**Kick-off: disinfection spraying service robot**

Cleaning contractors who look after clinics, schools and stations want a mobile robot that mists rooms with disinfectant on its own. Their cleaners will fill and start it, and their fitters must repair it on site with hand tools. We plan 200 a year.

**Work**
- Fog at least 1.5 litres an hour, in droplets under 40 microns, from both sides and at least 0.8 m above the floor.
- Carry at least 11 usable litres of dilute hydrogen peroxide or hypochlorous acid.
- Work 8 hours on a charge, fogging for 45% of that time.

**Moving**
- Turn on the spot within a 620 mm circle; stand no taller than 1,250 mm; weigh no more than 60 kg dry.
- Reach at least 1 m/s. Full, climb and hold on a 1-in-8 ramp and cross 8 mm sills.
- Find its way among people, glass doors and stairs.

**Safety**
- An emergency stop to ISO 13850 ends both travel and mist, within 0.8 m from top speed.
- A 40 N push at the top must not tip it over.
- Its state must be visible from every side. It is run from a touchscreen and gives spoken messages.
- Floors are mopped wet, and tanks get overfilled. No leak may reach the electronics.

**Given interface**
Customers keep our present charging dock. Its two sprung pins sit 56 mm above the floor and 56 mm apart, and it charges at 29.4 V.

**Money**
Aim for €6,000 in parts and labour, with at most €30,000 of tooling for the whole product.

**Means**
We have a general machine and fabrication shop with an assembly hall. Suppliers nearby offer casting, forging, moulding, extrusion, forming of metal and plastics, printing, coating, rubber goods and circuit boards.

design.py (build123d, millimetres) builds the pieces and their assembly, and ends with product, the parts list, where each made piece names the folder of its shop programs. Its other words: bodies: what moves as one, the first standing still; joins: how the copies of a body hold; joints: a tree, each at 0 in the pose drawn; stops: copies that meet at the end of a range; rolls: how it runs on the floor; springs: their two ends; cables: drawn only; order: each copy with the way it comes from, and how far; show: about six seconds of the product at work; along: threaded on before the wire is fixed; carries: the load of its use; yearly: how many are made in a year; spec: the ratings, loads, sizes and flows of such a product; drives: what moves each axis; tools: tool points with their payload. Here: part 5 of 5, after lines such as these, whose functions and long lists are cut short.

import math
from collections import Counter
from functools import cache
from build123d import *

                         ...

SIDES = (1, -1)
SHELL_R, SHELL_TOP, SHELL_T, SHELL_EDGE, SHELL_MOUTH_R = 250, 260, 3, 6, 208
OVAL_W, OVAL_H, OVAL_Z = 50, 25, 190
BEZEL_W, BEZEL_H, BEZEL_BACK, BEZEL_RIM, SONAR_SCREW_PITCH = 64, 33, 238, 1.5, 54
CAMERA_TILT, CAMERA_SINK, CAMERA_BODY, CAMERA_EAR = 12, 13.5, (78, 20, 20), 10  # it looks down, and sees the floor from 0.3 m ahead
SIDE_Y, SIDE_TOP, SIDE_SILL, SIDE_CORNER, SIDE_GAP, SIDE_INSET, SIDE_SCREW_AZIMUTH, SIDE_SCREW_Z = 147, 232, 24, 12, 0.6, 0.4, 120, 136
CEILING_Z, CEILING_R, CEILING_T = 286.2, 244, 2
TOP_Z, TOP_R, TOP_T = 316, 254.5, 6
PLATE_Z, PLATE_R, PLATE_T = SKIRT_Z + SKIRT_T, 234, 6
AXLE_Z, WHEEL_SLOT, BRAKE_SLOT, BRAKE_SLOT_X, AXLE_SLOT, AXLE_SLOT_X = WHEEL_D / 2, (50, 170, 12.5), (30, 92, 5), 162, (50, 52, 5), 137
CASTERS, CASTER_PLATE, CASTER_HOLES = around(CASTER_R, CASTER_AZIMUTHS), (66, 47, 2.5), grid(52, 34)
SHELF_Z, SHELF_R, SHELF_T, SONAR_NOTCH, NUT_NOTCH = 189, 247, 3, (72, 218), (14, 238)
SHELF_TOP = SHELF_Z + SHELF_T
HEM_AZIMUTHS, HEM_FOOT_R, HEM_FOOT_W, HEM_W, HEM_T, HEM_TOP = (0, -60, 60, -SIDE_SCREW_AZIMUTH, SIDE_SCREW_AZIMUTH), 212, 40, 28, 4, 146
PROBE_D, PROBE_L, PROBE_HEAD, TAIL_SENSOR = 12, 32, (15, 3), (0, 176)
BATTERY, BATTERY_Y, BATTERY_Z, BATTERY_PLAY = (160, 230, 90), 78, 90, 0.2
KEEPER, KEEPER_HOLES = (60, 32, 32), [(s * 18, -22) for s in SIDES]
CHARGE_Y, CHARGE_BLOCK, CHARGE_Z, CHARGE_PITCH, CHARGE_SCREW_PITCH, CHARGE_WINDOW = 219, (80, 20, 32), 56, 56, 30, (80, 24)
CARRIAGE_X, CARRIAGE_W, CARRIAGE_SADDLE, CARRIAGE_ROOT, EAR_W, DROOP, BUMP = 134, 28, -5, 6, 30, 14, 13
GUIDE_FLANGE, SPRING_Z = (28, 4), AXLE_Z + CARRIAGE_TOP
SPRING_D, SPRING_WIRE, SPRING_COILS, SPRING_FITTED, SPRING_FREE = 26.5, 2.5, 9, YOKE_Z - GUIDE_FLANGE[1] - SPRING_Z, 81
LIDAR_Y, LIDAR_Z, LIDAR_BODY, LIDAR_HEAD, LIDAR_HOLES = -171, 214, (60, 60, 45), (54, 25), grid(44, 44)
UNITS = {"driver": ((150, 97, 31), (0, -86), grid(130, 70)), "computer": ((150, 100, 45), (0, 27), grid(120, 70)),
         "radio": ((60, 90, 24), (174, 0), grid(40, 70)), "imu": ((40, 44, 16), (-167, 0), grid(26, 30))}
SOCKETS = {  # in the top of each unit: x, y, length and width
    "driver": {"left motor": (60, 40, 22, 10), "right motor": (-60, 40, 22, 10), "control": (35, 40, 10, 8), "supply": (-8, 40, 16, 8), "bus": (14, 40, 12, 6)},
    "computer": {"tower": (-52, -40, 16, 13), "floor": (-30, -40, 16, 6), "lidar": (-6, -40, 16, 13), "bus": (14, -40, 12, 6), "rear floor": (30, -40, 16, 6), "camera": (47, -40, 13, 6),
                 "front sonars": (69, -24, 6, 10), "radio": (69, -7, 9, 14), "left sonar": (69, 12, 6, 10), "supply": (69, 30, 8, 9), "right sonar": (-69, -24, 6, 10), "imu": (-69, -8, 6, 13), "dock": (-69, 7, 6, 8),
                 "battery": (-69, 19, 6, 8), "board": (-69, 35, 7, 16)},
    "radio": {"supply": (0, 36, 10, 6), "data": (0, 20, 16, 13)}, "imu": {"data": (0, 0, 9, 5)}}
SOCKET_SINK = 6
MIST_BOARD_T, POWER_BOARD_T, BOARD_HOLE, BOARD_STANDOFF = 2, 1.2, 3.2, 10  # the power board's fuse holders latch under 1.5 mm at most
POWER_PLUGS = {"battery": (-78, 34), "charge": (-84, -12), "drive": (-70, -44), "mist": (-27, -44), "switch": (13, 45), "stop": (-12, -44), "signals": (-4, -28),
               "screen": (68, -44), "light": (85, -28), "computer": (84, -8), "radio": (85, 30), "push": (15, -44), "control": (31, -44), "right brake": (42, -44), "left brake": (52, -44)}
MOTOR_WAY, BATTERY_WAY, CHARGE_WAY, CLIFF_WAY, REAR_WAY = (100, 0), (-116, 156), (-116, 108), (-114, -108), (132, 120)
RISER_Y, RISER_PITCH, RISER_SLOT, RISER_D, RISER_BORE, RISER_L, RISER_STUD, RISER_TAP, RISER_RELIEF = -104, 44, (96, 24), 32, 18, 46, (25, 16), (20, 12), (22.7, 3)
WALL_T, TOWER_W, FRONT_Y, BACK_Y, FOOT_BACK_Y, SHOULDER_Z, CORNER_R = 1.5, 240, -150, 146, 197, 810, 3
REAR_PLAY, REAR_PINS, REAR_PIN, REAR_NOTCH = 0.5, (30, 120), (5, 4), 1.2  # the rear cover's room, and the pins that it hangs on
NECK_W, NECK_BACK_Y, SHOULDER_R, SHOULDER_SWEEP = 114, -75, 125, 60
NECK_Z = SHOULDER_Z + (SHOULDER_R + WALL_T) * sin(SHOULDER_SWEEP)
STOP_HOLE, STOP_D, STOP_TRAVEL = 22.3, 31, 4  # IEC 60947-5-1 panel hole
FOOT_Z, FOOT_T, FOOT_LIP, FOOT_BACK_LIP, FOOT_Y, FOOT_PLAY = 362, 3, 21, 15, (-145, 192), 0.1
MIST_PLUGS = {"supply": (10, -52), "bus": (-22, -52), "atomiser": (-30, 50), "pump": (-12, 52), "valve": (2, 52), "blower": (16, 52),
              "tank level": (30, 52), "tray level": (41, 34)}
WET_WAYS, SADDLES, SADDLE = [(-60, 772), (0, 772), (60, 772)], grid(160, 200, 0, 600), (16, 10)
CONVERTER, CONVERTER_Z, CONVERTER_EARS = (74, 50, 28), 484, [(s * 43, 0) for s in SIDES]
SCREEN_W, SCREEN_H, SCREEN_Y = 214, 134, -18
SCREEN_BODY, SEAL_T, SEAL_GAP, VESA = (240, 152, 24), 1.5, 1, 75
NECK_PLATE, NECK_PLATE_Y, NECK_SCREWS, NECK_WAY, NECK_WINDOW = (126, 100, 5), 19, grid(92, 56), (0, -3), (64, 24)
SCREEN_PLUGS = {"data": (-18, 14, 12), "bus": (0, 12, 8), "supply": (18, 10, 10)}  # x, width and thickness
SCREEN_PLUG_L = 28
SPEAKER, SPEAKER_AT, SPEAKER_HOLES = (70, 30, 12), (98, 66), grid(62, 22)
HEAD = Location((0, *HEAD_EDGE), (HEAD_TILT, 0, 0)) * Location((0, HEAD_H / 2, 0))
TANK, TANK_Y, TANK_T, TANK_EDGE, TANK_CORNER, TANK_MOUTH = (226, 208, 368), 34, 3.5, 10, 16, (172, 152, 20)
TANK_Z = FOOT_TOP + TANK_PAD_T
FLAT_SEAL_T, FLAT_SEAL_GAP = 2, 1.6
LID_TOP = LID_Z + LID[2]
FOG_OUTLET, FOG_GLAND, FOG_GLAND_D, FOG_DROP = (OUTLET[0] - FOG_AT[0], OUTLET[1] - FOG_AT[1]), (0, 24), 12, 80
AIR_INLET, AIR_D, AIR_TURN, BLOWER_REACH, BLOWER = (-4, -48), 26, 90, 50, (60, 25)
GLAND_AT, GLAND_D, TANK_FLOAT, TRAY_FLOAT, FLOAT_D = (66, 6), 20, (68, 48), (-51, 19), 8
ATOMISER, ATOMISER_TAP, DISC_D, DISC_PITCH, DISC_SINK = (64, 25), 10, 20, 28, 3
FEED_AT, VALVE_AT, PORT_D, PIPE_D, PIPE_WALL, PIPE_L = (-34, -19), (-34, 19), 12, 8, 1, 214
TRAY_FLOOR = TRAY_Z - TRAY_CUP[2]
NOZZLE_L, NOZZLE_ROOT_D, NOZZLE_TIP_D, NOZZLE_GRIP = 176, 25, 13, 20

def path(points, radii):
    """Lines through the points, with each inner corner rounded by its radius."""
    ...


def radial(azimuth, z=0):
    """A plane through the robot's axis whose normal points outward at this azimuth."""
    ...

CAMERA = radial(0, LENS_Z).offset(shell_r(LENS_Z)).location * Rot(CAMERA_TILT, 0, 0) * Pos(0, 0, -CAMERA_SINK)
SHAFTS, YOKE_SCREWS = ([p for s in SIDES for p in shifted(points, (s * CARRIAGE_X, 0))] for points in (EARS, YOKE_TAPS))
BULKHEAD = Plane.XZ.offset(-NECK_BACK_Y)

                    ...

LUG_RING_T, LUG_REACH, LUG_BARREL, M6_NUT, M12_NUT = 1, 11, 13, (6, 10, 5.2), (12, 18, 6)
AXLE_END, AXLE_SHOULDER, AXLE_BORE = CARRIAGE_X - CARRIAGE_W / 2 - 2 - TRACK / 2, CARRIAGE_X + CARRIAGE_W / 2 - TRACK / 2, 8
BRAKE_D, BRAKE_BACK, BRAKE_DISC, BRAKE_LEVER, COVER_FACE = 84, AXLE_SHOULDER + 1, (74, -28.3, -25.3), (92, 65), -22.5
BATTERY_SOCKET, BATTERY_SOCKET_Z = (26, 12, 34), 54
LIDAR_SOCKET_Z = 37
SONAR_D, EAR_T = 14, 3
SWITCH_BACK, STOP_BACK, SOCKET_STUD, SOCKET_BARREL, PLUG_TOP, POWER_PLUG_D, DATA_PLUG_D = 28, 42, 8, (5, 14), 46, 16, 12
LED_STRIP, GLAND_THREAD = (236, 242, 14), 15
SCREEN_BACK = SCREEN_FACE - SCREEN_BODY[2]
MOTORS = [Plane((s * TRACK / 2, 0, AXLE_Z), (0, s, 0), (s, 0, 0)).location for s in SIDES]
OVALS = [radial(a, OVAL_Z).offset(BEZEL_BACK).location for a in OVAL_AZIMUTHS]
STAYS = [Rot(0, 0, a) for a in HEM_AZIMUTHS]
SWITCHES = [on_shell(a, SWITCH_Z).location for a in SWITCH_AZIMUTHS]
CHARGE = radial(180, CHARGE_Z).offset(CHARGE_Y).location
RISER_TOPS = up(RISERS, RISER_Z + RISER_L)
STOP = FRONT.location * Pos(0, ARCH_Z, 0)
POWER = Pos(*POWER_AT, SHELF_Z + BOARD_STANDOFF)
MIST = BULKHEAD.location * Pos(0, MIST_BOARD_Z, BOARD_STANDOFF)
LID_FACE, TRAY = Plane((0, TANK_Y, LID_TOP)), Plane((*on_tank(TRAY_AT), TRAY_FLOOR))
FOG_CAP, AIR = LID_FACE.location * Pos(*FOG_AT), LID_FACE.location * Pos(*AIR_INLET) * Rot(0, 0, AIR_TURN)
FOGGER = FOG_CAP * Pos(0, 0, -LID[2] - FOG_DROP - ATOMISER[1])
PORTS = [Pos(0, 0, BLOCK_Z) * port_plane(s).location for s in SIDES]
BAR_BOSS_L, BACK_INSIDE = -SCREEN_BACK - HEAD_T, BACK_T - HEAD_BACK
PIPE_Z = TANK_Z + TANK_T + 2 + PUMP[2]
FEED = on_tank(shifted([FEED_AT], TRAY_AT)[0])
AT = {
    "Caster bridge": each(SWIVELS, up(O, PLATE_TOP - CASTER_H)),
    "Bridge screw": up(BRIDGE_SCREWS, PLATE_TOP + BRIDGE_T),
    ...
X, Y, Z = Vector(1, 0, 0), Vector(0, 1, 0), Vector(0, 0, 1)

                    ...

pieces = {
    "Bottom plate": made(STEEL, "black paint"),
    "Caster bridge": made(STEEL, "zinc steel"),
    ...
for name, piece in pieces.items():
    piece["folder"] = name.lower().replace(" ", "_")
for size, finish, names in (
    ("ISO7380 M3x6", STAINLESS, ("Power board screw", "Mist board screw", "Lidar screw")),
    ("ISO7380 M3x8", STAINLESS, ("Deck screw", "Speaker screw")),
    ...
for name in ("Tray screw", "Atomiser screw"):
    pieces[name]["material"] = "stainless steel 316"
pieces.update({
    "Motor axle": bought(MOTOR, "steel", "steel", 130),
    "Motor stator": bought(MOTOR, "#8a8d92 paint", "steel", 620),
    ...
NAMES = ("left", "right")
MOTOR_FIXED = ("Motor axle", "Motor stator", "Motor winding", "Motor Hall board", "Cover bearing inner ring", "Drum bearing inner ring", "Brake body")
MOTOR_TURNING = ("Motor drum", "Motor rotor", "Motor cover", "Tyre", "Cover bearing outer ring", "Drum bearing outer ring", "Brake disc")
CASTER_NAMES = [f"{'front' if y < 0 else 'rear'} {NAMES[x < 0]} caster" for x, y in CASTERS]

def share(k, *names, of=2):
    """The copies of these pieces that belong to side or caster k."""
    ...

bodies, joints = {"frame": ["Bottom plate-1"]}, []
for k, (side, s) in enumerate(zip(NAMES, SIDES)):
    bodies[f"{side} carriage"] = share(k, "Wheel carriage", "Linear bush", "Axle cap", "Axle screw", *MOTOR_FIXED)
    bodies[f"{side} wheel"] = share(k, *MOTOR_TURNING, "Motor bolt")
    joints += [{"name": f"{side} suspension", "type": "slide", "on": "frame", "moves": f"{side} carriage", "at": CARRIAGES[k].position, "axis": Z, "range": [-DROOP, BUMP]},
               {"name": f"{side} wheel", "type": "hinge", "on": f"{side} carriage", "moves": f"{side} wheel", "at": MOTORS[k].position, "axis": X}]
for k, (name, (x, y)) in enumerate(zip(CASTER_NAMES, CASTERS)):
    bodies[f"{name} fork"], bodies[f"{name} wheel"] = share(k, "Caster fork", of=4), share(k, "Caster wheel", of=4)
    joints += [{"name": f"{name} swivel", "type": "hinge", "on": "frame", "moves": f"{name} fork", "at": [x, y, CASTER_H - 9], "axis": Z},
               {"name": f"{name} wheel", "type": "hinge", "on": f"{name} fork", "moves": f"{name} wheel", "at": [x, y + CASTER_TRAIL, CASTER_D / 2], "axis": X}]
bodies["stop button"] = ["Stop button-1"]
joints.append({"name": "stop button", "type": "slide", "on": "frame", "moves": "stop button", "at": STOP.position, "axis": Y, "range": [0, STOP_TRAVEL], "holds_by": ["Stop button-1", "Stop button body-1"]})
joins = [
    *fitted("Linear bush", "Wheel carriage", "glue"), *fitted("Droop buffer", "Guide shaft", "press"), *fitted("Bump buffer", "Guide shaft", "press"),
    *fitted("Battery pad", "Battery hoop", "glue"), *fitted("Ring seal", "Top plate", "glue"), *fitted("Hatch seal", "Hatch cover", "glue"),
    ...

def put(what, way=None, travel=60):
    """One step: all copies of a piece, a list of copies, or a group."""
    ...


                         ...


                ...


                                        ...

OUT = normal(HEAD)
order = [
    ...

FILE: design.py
    *(step for k, (a, at) in enumerate(zip(HEM_AZIMUTHS, AT["Cliff sensor"])) for step in (
        group(f"cliff sensor {k + 1}", put([f"Cliff bracket-{k + 1}"]), put([f"Cliff sensor-{k + 1}"], normal(at)), put([f"Cliff nut-{k + 1}"], -normal(at))),
        {"put": [f"@cliff sensor {k + 1}"], "path": [-radial(a).z_dir * 12, Z * 120]}, put(share(k, "Cliff screw", of=len(STAYS)), -radial(a).z_dir))),
    put(copies("Cliff sensor")[-1:], -Z), put(copies("Cliff nut")[-1:], Z),
    put("Guide shaft", Z), put("Lower shaft screw", -Z), put("Droop buffer", Z, 160),
    *(step for k, side in enumerate(NAMES) for step in (
        group(f"{side} carriage", put(share(k, "Wheel carriage")), put(share(k, "Linear bush"), Z)), put(f"@{side} carriage", Z, 150))),
    put("Bump buffer", Z, 100), put("Wheel spring", Z, 100), put("Spring guide", Z, 100), put("Shaft yoke", Z), put("Upper shaft screw", Z),
    group("battery bay", put("Battery bay"), put("Bay nut", -Z), put(["Battery keeper-1"], Z), put("Keeper screw", Z)), put("@battery bay", Z, 160), put("Bay screw", Z, 160),
    group("battery hoop", put("Battery hoop"), put("Battery pad", -Z, 150)), put("@battery hoop", Z, 160), put("Hoop screw", Z, 160),
    put("Lower post", Z, 150), put("Lower post screw", -Z),
    put("Skirt", -Z, 130), put("Skirt screw", -Z), put(copies("Skid")[:2], -Z), put("Skid screw", -Z),
    group("charging contacts", put("Charge block"), put("Charge contact", Y), put("Contact nut", -Y), put("Ring terminal", -Y), put("Terminal nut", -Y),
          put("Dock sensor", Y), put("Dock nut", -Y)),
    put("@charging contacts", Z, 160), put(copies("Skid")[2:], -Z), put("Charge block screw", -Z),
    group("lidar", put("Lidar stand"), put("Lidar", Z), put("Lidar screw", -Z)),
    group("shelf", put("Shelf"), put("Shelf nut", -Z), put("Power standoff", -Z), put("Shelf grommet", Z), put("Power board", Z), put("Power board screw", Z),
          put(copies("Wheel driver", "Navigation computer", "Radio", "Inertial sensor"), Z), put("Unit screw", -Z),
          put("@lidar", Z), put("Stand screw", Z, 100), put("Shell spacer", Z), put("Spacer screw", -Z)),
    put("@shelf", Z), put("Upper post", Z, 120), put("Yoke screw", Z, 130),
    group("camera", put("Sensor insert"), put("Depth camera", -normal(CAMERA)), put("Camera screw", -normal(CAMERA))),
    group("shell", put("Shell"), put("@camera", -Y),
          *(step for k, at in enumerate(OVALS) for step in (put(share(k, name, of=len(OVALS)), -normal(at)) for name in ("Sensor bezel", "Ultrasonic sensor", "Sonar screw"))),
          put("Main switch", normal(SWITCHES[0])), put("Push switch", normal(SWITCHES[1])), *one_by_one("Switch nut", -1), *one_by_one("Hatch nut")),
    put("@shell", Z, 280), put("Slot liner", Z, 80), put("Shell screw", Z, 80),
    *(step for k, (side, s) in enumerate(zip(NAMES, SIDES)) for step in (
        group(f"{side} side cover", put(f"{side.title()} side cover"), put(share(k, "Cover tongue"), X * -s)),
        {"put": [f"@{side} side cover"], "turn": {"at": [s * math.sqrt(SHELL_R ** 2 - SIDE_Y ** 2), -SIDE_Y, 0], "axis": Z, "angle": -8 * s}, "path": [[s * 4.5, 6.5, 0.4], [s * 60, 0, 0]]})),
    *one_by_one("Side cover screw"),
    *(put(share(k, *MOTOR_FIXED, *MOTOR_TURNING, "Motor bolt"), -Z, 160) for k in range(2)), put("Axle cap", -Z), put("Axle screw", -Z),
    put("Battery", Y, 320), {"put": ["Battery keeper-2"], "path": [[0, 0, KEEPER[2] + 2], [0, 80, 0]]}, {"put": copies("Battery screw"), "path": [[0, 0, 12], [0, 60, 0]]},
    group("hatch", put("Hatch cover"), put("Hatch seal", -Y)), put("@hatch", Y), *one_by_one("Hatch screw"),
    group("chassis top", put("Top plate"), put(copies("Tower pillar", "Locating pillar"), Z), put("Pillar screw", -Z), put("Deck lug", Z), put("Lug screw", Z),
          put("Riser seal", Z), put("Riser", Z), put("Riser nut", -Z), put(copies("Power socket", "Data socket"), Z), put("Drip seal", Z), put("Drip gland", Z),
          put("LED strip", -Z), put("Ring seal", -Z), put("Ring spacer", -Z), put("Light ring", -Z), put("Slot ceiling", -Z), put("Ring screw", -Z)),
    put("@chassis top", Z), put("Post seal", Z), put("Upper post screw", Z, 80), put("Drip pipe", Z, 360), put("Deck", Z, 80), *one_by_one("Deck screw"), put("Drip cuff", Z),
    group("panel frame", put("Panel frame"), put("Panel nut", Y)),
    group("bulkhead", put("Bulkhead"), put("Stay nut", -Y), put(copies("Mist standoff", "Converter nut"), Y)),
    group("tower", put("Column"), put("Ledge nut", -Z), put("@panel frame", Y, 200),
          *(put(share(k, "Strap"), X * s) for k, s in enumerate(SIDES)), put("Foot tray", Y, 200),
          put("Left shoulder", X), put("Right shoulder", -X), put("@bulkhead", Z, 750), put("Neck plate", OUT),
          put("Bulkhead grommet", Y), *({"put": share(k, "Cable saddle"), "path": [[0, -4, 0], [s * 60, 0, 0], [0, -90, 0]]} for k, s in enumerate(SIDES)),
          put("Mist converter", -Y, 100), put("Converter screw", -Y, 100), put("Mist board", -Y, 100), put("Mist board screw", -Y, 100)),
    put("@tower", Z), put("Tower screw", Z, 100), {"put": copies("Power plug", "Data plug"), "path": [[0, 0, 12], [0, -80, 0]]}, put("Tank pad", Z),
    group("fog tray", put("Fog tray"), put(copies("Tray valve", "Pipe gland"), -Z), put("Tray nut", Z, 80)),
    group("air duct", put("Air duct"), put("Duct seal", -X)),
    group("standpipe", put("Overflow nut"), put("Standpipe", Z)),
    group("tank lid", put("Tank lid"), put("Filler neck", Z), put("Baffle", -Z),
          put("Level seal", -Z), put(copies("Tank level switch", "Tray level switch"), -Z), put("Level nut", Z), put("Gland seal", Z), put("Cable gland", Z),
          put("Tray spacer", -Z), put("@fog tray", -Z, 400), put("Tray screw", -Z, 100), put("Feed pipe", -Z, 100), put("Pump", -Z),
          put("Duct ring", Z), put("@air duct", Z), put("Blower", -X), put("Blower screw", Z)),
    group("tank", put("Tank"), put("Rivet nut", Z), put("Drain seal", Y), put("Drain cock", Y), put("Drain nut", -Y),
          {"put": ["@standpipe"], "path": [[0, -50, 0], [0, 0, 380]]}, put("Overflow seal", Y), put("Overflow valve", Y),
          put("Tank gasket", Z), put("@tank lid", Z, 400), put("Lid screw", Z, 80)),
    {"put": ["@tank"], "path": [[0, 0, FOOT_LIP], [0, 260, 0]]},
    put("Tank stay", Z, 100), put("Stay lid screw", Z, 100), put("Stay screw", Y, 30),
    group("atomiser", put(copies("Atomiser", "Atomiser disc")), put("Atomiser spacer", Z), put("Atomiser cap", Z), put("Cap seal", -Z, 130), put("Atomiser screw", Z),
          put(["Mist stub-1"], Z), put("Cap gland seal", Z), put("Cap gland", Z), put("Mist hose", Z), put(["Hose clip-1"], Z), put(["Hose clip-2"], Z)),
    group("nozzles", put("Nozzle block"), put("Block lid", Z), put("Nozzle tee", Y), put(["Mist stub-2"], -Z), put("Top cover", -Z), put("Block screw", -Z), put("Filler grommet", Z, 100),
          put("@atomiser", -Z)),
    put("@nozzles", Z, 130), put("Cover screw", Z),
    *(step for k, (side, at) in enumerate(zip(NAMES, PORTS)) for step in (
        group(f"{side} nozzle", put(share(k, "Nozzle tube")), put(share(k, "Nozzle seal"), -normal(at))), put(f"@{side} nozzle", normal(at)))),
    put("Strainer", Z, 80), put("Filler cap", Z),
    *(group(f"{side} side", put(share(k, "Rear side")), put(share(k, "Side nut", "Cover pin"), X * -s)) for k, (side, s) in enumerate(zip(NAMES, SIDES))),
    group("rear cover", put("Rear wall"), *(put(f"@{side} side", X * s) for side, s in zip(NAMES, SIDES)), *(put(share(k, "Hand recess"), X * -s) for k, s in enumerate(SIDES))),
    {"put": ["@rear cover"], "path": [[0, 0, REAR_NOTCH + 0.1], [0, 260, 0]]}, *(put(share(k, "Thumb screw"), X * s) for k, s in enumerate(SIDES)),
    group("head back", put("Head back"), put("Neck grommet", OUT), put("Speaker", OUT), put("Speaker screw", -OUT)), put("@head back", OUT), put("Neck screw", OUT),
    group("head", put("Head housing"), put(copies("Head boss", "Bar boss"), -OUT), put("Screen seal", -OUT), put("Touchscreen", -OUT), put("Screen bar", -OUT), put("Bar screw", -OUT)),
    put("@head", OUT), put("Head screw", -OUT, 30),
    group("service panel", put("Service panel"), put(copies("Stop button body", "Stop button"), -Y), put("Stop button nut", Y)),
    put("@service panel", -Y, 80), put("Panel screw", -Y),
]


def lead(d, finish, *points):
    """A cable in straight runs between the points, bent at three diameters."""
    edges = path(points, [3 * d + 0.5] * len(points))
    return {"d": d, "finish": f"{finish} rubber", "through": [["frame", edges[0] @ 0, edges[0] % 0]] + [["frame", edge @ 1, edge % 1] for edge in edges]}


def power(plug, dx=0, dy=0): return (POWER * Pos(*POWER_PLUGS[plug], POWER_BOARD_T) * Pos(dx, dy, 0)).position
def mist(plug): return (MIST * Pos(*MIST_PLUGS[plug], MIST_BOARD_T)).position
def socket(name, port, dx=0, dy=0): return Vector(*shifted([SOCKETS[name][port][:2]], UNITS[name][1])[0], SHELF_TOP + UNITS[name][0][2] - SOCKET_SINK) + Vector(dx, dy, 0)
def level(point, z): return Vector(*tuple(point)[:2], z)
def over(start, end, z, *via): return (start, *(level(p, z) for p in (start, *via, end)), end)
def riser(k, core, z): return (RISER_TOPS[k] * Pos(*core, z)).position
def under_socket(k, core=(0, 0)): return riser(k, core, -SOCKET_STUD)
def from_plug(k, rise, core=(0, 0)): return (riser(k, core, PLUG_TOP), riser(k, core, PLUG_TOP + rise))
def converter(x, y, z): return (BULKHEAD.location * Pos(x, CONVERTER_Z + y, WALL_T + z)).position
def head(x, y, z): return (HEAD * Pos(x, y, z)).position
def sonar(k, x): return (OVALS[k] * Pos(x * (SONAR_SCREW_PITCH - 6) / 2, 9, 4 - SONAR_D)).position
def sonar_way(k, x): return (OVALS[k] * Pos(x * (SONAR_SCREW_PITCH / 2 + 12), 9, 4 - SONAR_D)).position
def switch(k, dx, back): return (SWITCHES[k] * Pos(dx, 0, -SWITCH_BACK - back)).position
def channel(point): return Vector(point.X, CHANNEL_Y, point.Z)
def in_saddles(x, bottom, top): return (Vector(x, SADDLE_Y, bottom), Vector(x, SADDLE_Y, top))


def on_carriage(side, cable):
    for point in cable["through"][:5]:
        point[0] = f"{side} carriage"
    return cable


def motor_lead(side, s, at):
    """Out of the hollow axle, through a slack loop that follows the carriage, and up to the driver."""
    x = s * (MOTOR_WAY[0] - 4)
    return on_carriage(side, lead(6, "black", (at * Pos(0, 0, AXLE_END)).position, (x, 0, AXLE_Z), (x, -LOOP[0], AXLE_Z), (x, -LOOP[0], AXLE_Z + LOOP[1]),
                                  *over(Vector(x, MOTOR_WAY[1], AXLE_Z + LOOP[1]), socket("driver", f"{side} motor"), LOOM_Z - 6)))


def brake_lead(side, s, at):
    """Between the springs, up beside the motor's lead, and back to the power board."""
    start, x, z = (at * Pos(0, BRAKE_D / 2, BRAKE_BACK + 9)).position, s * (MOTOR_WAY[0] + 3.5), AXLE_Z + LOOP[1] - 15
    return on_carriage(side, lead(3, "grey", start, level(start, z), (x + s * 8, 0, z), (x + s * 8, LOOP[0] - 15, z), (x + s * 8, LOOP[0] - 15, z + 28),
                                  *over(Vector(x, MOTOR_WAY[1], z + 28), power(f"{side} brake"), LOOM_Z - 6.5, (s * 62, 66))))


def battery_lead(d, colour, dz, way, end, z, *via):
    """From the battery's boss, where it is unplugged, forward and up through the shelf."""
    start = BATTERY_END + Z * dz
    return lead(d, colour, start, Vector(way[0], start.Y, start.Z), *over(Vector(*way, start.Z), end, z, *via))


def rear_lead(colour, start, y, core, end, z, *via):
    """Under the battery's overhang, between bay and caster above the wheel's sweep, and up through the shelf."""
    way = Vector(*shifted([core], CHARGE_WAY)[0], REAR_LEAD_Z)
    return lead(3, colour, *start, (start[-1].X, y, REAR_LEAD_Z), (-66, y, REAR_LEAD_Z), *over(way, end, z, *via))


def cliff_lead(k, way, core, port, pin, under=(), above=()):
    """Up from the sensor's back, along under the shelf, and through it to the computer."""
    start, bend = ((AT["Cliff sensor"][k] * Pos(0, 0, -PROBE_L - back)).position for back in (0, 8))
    z = SHELF_Z - 24 - pin
    return lead(3, "grey", start, bend, *(level(p, z) for p in (bend, *under)), *over(Vector(*shifted([core], way)[0], z), socket("computer", port, pin), LOOM_Z + 16 + pin, *above))


def sonar_lead(k, x, way, port, z):
    """Along the shelf, and up to the computer."""
    return lead(3, "grey", sonar(k, x), sonar_way(k, x), *over(Vector(*way, OVAL_Z + 12), socket("computer", port), z))


def to_wet(plug, way, dx, dz, pin=0, out=0):
    """From a plug of the mist board, up the dry channel and through a grommet of the bulkhead."""
    start, (x, z) = mist(plug) + X * pin, WET_WAYS[way]
    y = NECK_BACK_Y - 18 - dz
    return (start, channel(start) - Y * out, channel(start) - Y * out + Z * (40 + out), Vector(x + dx, y, z - 40), Vector(x + dx, y, z + dz), Vector(x + dx, NECK_BACK_Y + 22, z + dz))


def to_float(plug, at, pin, way, dx, *via):
    """One lead of a float switch: through a grommet, over the lid clear of the atomiser's cap, and down to the stem."""
    z, top = LID_TOP + 20, Vector(*on_tank(at), FLOAT_TOP) + X * pin
    return (*to_wet(plug, way, dx + pin, 0, pin), *(Vector(x + pin, y, z) for x, y in via), level(top - Y * 10, z), level(top, z), top)


def to_screen(plug, bow):
    """Up the neck to the touchscreen, with a bow that lets the head be lifted off its plugs."""
    x, end = SCREEN_PLUGS[plug][0], SCREEN_BACK - SCREEN_PLUG_L
    bend = head(x, NECK_WAY[1], end - 14)
    return (Vector(*bow, SHOULDER_Z + 30), level(bend, NECK_Z), bend, head(x, NECK_WAY[1], end))


def into_tank(dx, dy, dz, z):
    """Past the filler and down through the gland."""
    x, y = on_tank(GLAND_AT)
    return (Vector(28 + 2 * dx, -5, LID_TOP + 34 + dz), Vector(x + dx, y + dy, LID_TOP + 42 + dz), Vector(x + dx, y + dy, z))


CHANNEL_Y, SADDLE_Y, LOOM_Z, LOOP, PAIR, XT60_PINS = FRONT_Y + 24, NECK_BACK_Y - WALL_T - 7, SHELF_TOP + 56, (50, 70), (1.25, -1.25), (3.6, -3.6)
REAR_LEAD_Z, TAIL_END = 78, Vector(*TAIL_SENSOR, PLATE_Z + PROBE_L)
TERMINAL_ENDS = [(at * Pos(0, LUG_REACH, -LUG_BARREL)).position for at in AT["Ring terminal"]]
DOCK_END, ATOMISER_END = (CHARGE * Pos(0, 0, CHARGE_BLOCK[1] / 2 - PROBE_L)).position, (FOGGER * Pos(*FOG_GLAND, ATOMISER[1])).position
BATTERY_END = Vector(5 - BATTERY[0] / 2, BATTERY_Y + (BATTERY[1] + BATTERY_SOCKET[1]) / 2, BATTERY_Z + BATTERY_SOCKET_Z)
MIST_CORE, SCREEN_CORE, STOP_CORES = (-2.7, -1.5), (1, 3.2), {k: (2.8 + 1.8 * k, -2.2) for k in (-1, 0, 1)}  # in the power riser
STOP_SIDE = (STOP * Pos(11, 0, 10 - STOP_BACK)).position
FLOAT_TOP = LID_TOP + 10 - FLAT_SEAL_GAP

# Supply rails
#   BATTERY  25.9 V (21 to 29.4 V), 40 A fuse, 6 mm2: 35 A with all loads at their peak and the pack nearly empty. The dock feeds it with 6 A through the rear
#            contacts, a 10 A fuse and a diode; the dock's own pins are sprung.
#   RUN      BATTERY behind two 40 A relays in series. Each coil is fed through its own NC contact of the stop button, and switched on by the computer: K1 first, K2
#            once a resistor has charged the driver. The computer reads the rail behind each relay, so it finds a welded contact, and after a stop it closes them only
#            on a command from the screen. An 8 A diode past both relays returns what the motors give back to the battery, so RUN stays within 1 V of it.
#            Wheel driver, 30 A fuse (2 x 14 Nm at 840 deg/s is 410 W at the shafts, 26 A at 21 V) > both hub motors, with phases, Hall sensors and encoder in one
#            cable each. The first stop contact is wired to its quick-stop input: it slows at 1.4 m/s2, at which all casters stay down, and then coasts.
#            Mist converter, 7.5 A fuse, 5.5 A at 21 V, through doubled pins of the power socket.
#   24 V     6 A buck-boost converter > mist board: atomiser 3.8 A, blower 0.33 A, pump 0.17 A, valve 0.13 A. The tank's float signals the reserve of 0.6 litres; the tray's
#            float lets the atomiser run, and stops it and the pump once the tank is empty. With the pump off it signals that the tank is nearly full.
#   BRAKES   relay K3 on the power board feeds both, 2 x 8 W, from ahead of RUN's relays. It opens, and their springs close them, once the driver's brake output reports that the robot
#            has come to rest, or 1.4 s after the second stop contact opens, whatever the driver does. The push switch opens the stop loop and feeds the brakes
#            past K3, also with the main switch off and on the reserve under 21 V: the robot then rolls freely.
#   SYSTEM   BATTERY behind a 7.5 A fuse and the main switch, 3.5 A: the relays' coils and both converters on the power board.
#   12 V     5 A converter, stays on at a stop: navigation computer, with lidar, camera, five ultrasonic, six cliff, the dock and the inertial sensor on its ports;
#            the wheel driver's logic; touchscreen and speaker; LED strip.
#   5 V      3 A converter: radio.
# Signals: CAN from the computer to the wheel driver; RS485 from the battery's gauge; eight cores to the power board for both relays and the voltages of battery, relays,
# stop loop and dock; Ethernet through the data socket to the touchscreen; RS485 from there to the mist board. No plug fits a socket of another voltage.
# Drops: the depth camera watches the floor from 0.3 to 1.5 m ahead, and a stop from 1.2 m/s takes 0.7 m. Where it sees no floor the speed is held to 0.3 m/s, from which
# a stop takes 47 mm; the cliff sensors lead the casters by 50 to 118 mm. Backward it goes at 0.1 m/s, stops in 9 mm, and the three rear sensors lead by 14 mm or more.
# Leads end in plugs, those of tank, atomiser, motors and brakes have a second one on their way, and the loom is tied; of these only the tower's and the screen's are drawn
cables = [
    *(battery_lead(5, colour, d + 5, (BATTERY_WAY[0], BATTERY_WAY[1] + 0.75 * d), power("battery", d), LOOM_Z - 8 + d) for colour, d in zip(("red", "black"), XT60_PINS)),
    battery_lead(3, "grey", -11, shifted([(0, 8)], CHARGE_WAY)[0], socket("computer", "battery"), LOOM_Z + 10, (-118, 56)),
    *(lead(2.5, "red", switch(0, d, 0), *over(switch(0, d, 20), power("switch", d), LOOM_Z + 6 + d / 2)) for d in (3.96, -3.96)),
    *(lead(1.6, colour, switch(1, d, 0), *over(switch(1, d, 20), power("push", d), LOOM_Z - 3 - d / 2)) for colour, d in (("yellow", -5), ("yellow", -2.5), ("red", 2.5), ("red", 5))),
    rear_lead("red", (TERMINAL_ENDS[0], TERMINAL_ENDS[0] - Y * 8), 150, (-7, 3), power("charge", -2.5), LOOM_Z - 18),
    rear_lead("black", (TERMINAL_ENDS[1], TERMINAL_ENDS[1] - Y * 8), 136, (7, -3), power("charge", 2.5), LOOM_Z - 24),
    rear_lead("grey", (DOCK_END, DOCK_END - Y * 6, Vector(-14, TAIL_SENSOR[1], CHARGE_Z + 10)), 145.5, (-2, 1.5), socket("computer", "dock"), LOOM_Z + 6, (-120, 50)),
    rear_lead("grey", (TAIL_END, level(TAIL_END, REAR_LEAD_Z)), 141, (2.5, -1), socket("computer", "rear floor"), LOOM_Z + 16, (-108, 52)),
    *(lead(4, colour, *over(power("drive", d), socket("driver", "supply", d), LOOM_Z - 3, (d - 18, 0))) for colour, d in zip(("red", "black"), XT60_PINS)),
    *map(motor_lead, NAMES, SIDES, MOTORS),
    *map(brake_lead, NAMES, SIDES, MOTORS),
    lead(4, "yellow", *over(power("control"), socket("driver", "control"), LOOM_Z + 1, (40, 0))),
    lead(3, "grey", *over(socket("computer", "bus"), socket("driver", "bus"), LOOM_Z - 4)),
    lead(5, "grey", *over(power("signals"), socket("computer", "board"), LOOM_Z + 2, (0, 78))),
    lead(4, "black", *over(power("computer"), socket("computer", "supply"), LOOM_Z + 6)),
    lead(3, "black", *over(power("radio"), socket("radio", "supply"), LOOM_Z - 10, (156, 140))),
    lead(4, "blue", *over(socket("radio", "data"), socket("computer", "radio"), LOOM_Z + 4)),
    lead(3, "grey", *over(socket("imu", "data"), socket("computer", "imu"), LOOM_Z + 2)),
    lead(5, "blue", Vector(0, LIDAR_Y + LIDAR_BODY[1] / 2 - SOCKET_SINK, LIDAR_Z + LIDAR_SOCKET_Z), level(socket("computer", "lidar"), LIDAR_Z + LIDAR_SOCKET_Z), socket("computer", "lidar")),
    lead(3, "black", *((CAMERA * Pos(35, -6, -CAMERA_BODY[2] - back)).position for back in (0, 10)), Vector(46, -150, LOOM_Z), level(socket("computer", "camera"), LOOM_Z), socket("computer", "camera")),
    lead(3, "grey", sonar(1, 1), sonar_way(1, 1), sonar_way(0, -1), sonar(0, -1)),
    lead(3, "grey", sonar(0, 1), sonar_way(0, 1), sonar_way(2, -1), sonar(2, -1)),
    sonar_lead(2, 1, (118, -30), "front sonars", LOOM_Z + 2),
    sonar_lead(3, 1, (-122, 40), "right sonar", LOOM_Z - 2),
    sonar_lead(4, -1, (120, 60), "left sonar", LOOM_Z - 2),
    cliff_lead(0, CLIFF_WAY, (0, -6), "floor", 0, above=[(-66, -102)]),
    cliff_lead(1, CLIFF_WAY, (-6, 3), "floor", -4, above=[(-72, -96)]),
    cliff_lead(2, CLIFF_WAY, (6, 3), "floor", 4, [(110, -105)], [(-60, -102)]),
    cliff_lead(3, CHARGE_WAY, (-4, -7), "rear floor", -4, above=[(-116, 50)]),
    cliff_lead(4, REAR_WAY, (0, 0), "rear floor", 4, above=[(122, 50)]),
    *(lead(1.6, colour, *over(power("light", 0, d), Vector(x, RISER_Y, TOP_Z - 8), CEILING_Z - 10 + d, (60, 100)), Vector(x, -math.sqrt(LED_STRIP[0] ** 2 - x * x), TOP_Z - 8))
      for colour, d, x in zip(("red", "black"), PAIR, (42, 39))),
    lead(5, "red", *over(power("mist"), under_socket(0, MIST_CORE), LOOM_Z + 10)),
    *(lead(1.6, "yellow", *over(power("stop", 2.5 * k - 1.25), under_socket(0, core), LOOM_Z + 16)) for k, core in STOP_CORES.items()),
    lead(4, "black", *over(power("screen"), under_socket(0, SCREEN_CORE), LOOM_Z + 22)),
    lead(5, "blue", *over(socket("computer", "tower"), under_socket(1), LOOM_Z + 24)),
    lead(5, "red", *from_plug(0, 18, MIST_CORE), (62, -128, CONVERTER_Z - 40), (62, -104, CONVERTER_Z + 14), converter(CONVERTER[0] / 2, 14, 16)),
    lead(4, "red", converter(12, 15, CONVERTER[2] - 5), channel(converter(12, 15, 0)), channel(mist("supply")), mist("supply")),
    *(lead(1.6, "yellow", *from_plug(0, 12 - 2 * k, core), *in_saddles(76 + 2 * k, 465 - 2 * k, 715), *(STOP_SIDE + Vector(x, 0, z) for x, z in ((64 + 2 * k, -28), (64 + 2 * k, 3 * k), (0, 3 * k))))
      for k, core in STOP_CORES.items()),
    lead(4, "black", *from_plug(0, 12, SCREEN_CORE), *in_saddles(83, 450, 790), *to_screen("supply", (-30, -128))),
    lead(5, "blue", *from_plug(1, 18), *in_saddles(-83, 465, 790), *to_screen("data", (30, -100))),
    lead(3, "grey", mist("bus"), channel(mist("bus")), channel(mist("bus")) + Vector(-53, 0, 20), *in_saddles(-75, 620, 780), *to_screen("bus", (50, -115))),
    *(lead(1.4, "black", head(30 - d, SCREEN_Y + SCREEN_BODY[1] / 2, SCREEN_BACK + 6), head(30 - d, SPEAKER_AT[1] + d, SCREEN_BACK + 6), head(48, SPEAKER_AT[1] + d, BACK_INSIDE + 6),
           head(SPEAKER_AT[0] - SPEAKER[0] / 2, SPEAKER_AT[1] + d, BACK_INSIDE + 6)) for d in PAIR),
    lead(2.5, "black", *to_wet("blower", 0, 3, 0, out=12)[:-1], (AIR * Pos(-BLOWER[0] / 2, BLOWER_REACH + 3, WET_WAYS[0][1] - LID_TOP)).position),
    lead(3.5, "black", *to_wet("atomiser", 1, -4, 0), *(Vector(x, y, LID_TOP + rise) for x, y, rise in ((4, -32, 36), (30, 14, 42), (44, 76, 46))), level(ATOMISER_END, LID_TOP + 46), ATOMISER_END),
    lead(3, "black", *to_wet("valve", 1, 3, 2), *into_tank(-1, 2, 4, TRAY_FLOOR - 47), level(TRAY.origin + Vector(*VALVE_AT) + X * 7, TRAY_FLOOR - 47), TRAY.origin + Vector(*VALVE_AT, -34) + X * 7),
    lead(3, "black", *to_wet("pump", 1, 3, -2), *into_tank(1, -2, -4, TRAY_FLOOR - 63), Vector(FEED[0] + 15, FEED[1], TRAY_FLOOR - 120), Vector(FEED[0] + 15, FEED[1], PIPE_Z)),
    *(lead(1.2, "white", *to_float("tank level", TANK_FLOAT, pin, 2, 0, (34, -42), (34, 4), (50, 40))) for pin in PAIR),
    *(lead(1.2, "white", *to_float("tray level", TRAY_FLOAT, pin, 0, -3, (-92, -36), (-92, -2))) for pin in PAIR),
]

product = {
    "name": "Disinfection spraying robot",
    "yearly": 200,
    "pieces": pieces,
    "bodies": bodies,
    "joins": joins,
    "joints": joints,
    "stops": [{"joint": f"{side} suspension", "at": at, "between": [share(k, name)[0] for name in pair]}
              for k, side in enumerate(NAMES) for at, *pair in ((-DROOP, "Wheel carriage", "Droop buffer"), (BUMP, "Linear bush", "Bump buffer"))]
    + [{"joint": "stop button", "at": STOP_TRAVEL, "between": ["Stop button-1", "Stop button body-1"]}],
    "springs": [{"copy": copy, "from": [f"{NAMES[x < 0]} carriage", [x, y, SPRING_Z]], "to": ["frame", [x, y, SPRING_Z + SPRING_FITTED]]} for copy, (x, y) in zip(copies("Wheel spring"), SHAFTS)],
    "drives": [{"joint": f"{side} wheel", "by": share(k, "Motor stator", "Motor rotor"), "rated": 7, "peak": 14, "speed": 840, "brake": True} for k, side in enumerate(NAMES)],
    "rolls": {"along": -Y, "wheels": [[f"{side} wheel", f"Tyre-{k + 1}"] for k, side in enumerate(NAMES)] + [[f"{name} wheel", f"Caster wheel-{k + 1}"] for k, name in enumerate(CASTER_NAMES)]},
    "tools": [{"on": "Tank-1", "at": [0, TANK_Y, TANK_Z + 150], "payload_kg": 13.6}],
    "carries": [{"on": ["Tank-1"], "newtons": 135}],
    "cables": cables,
    "order": order,
    "show": [{"light": True, "seconds": 0.5}, {"move": {"roll": 600}, "seconds": 2, "steady": True},
             {"move": {"left wheel": 620, "right wheel": 210, **{f"{name} swivel": math.degrees(math.atan2(y, x)) for name, (x, y) in zip(CASTER_NAMES, CASTERS)}}, "seconds": 1.5},
             {"move": {"left suspension": BUMP - 1, "right suspension": BUMP - 1}, "seconds": 0.5},
             {"move": {"left suspension": 0, "right suspension": 0, **{f"{name} swivel": 0 for name in CASTER_NAMES}}, "seconds": 0.5},
             {"move": {"roll": 900}, "seconds": 1, "steady": True}, {"move": {"stop button": STOP_TRAVEL}, "seconds": 0.3}],
    # The mass is an estimate for such a robot, dry. The power is the mean of a round on which it fogs for nearly half of the time.
    "spec": {"size": [510, 510, 1134], "grams": 54000, "volts": 25.9, "watts": 140, "run_hours": 8,
             "flows": [*({"of": "air", "bar": 0.005, "in": (AIR * Pos(0, BLOWER_REACH, BLOWER[1] - 4)).position, "out": (at * Pos(0, 0, NOZZLE_L - 3)).position, "bore": 9} for at in PORTS),
                       {"of": "water", "bar": 0.2, "in": [*FEED, PIPE_Z - 10], "out": [*FEED, PIPE_Z + PIPE_L - 10], "bore": 5}]},
}
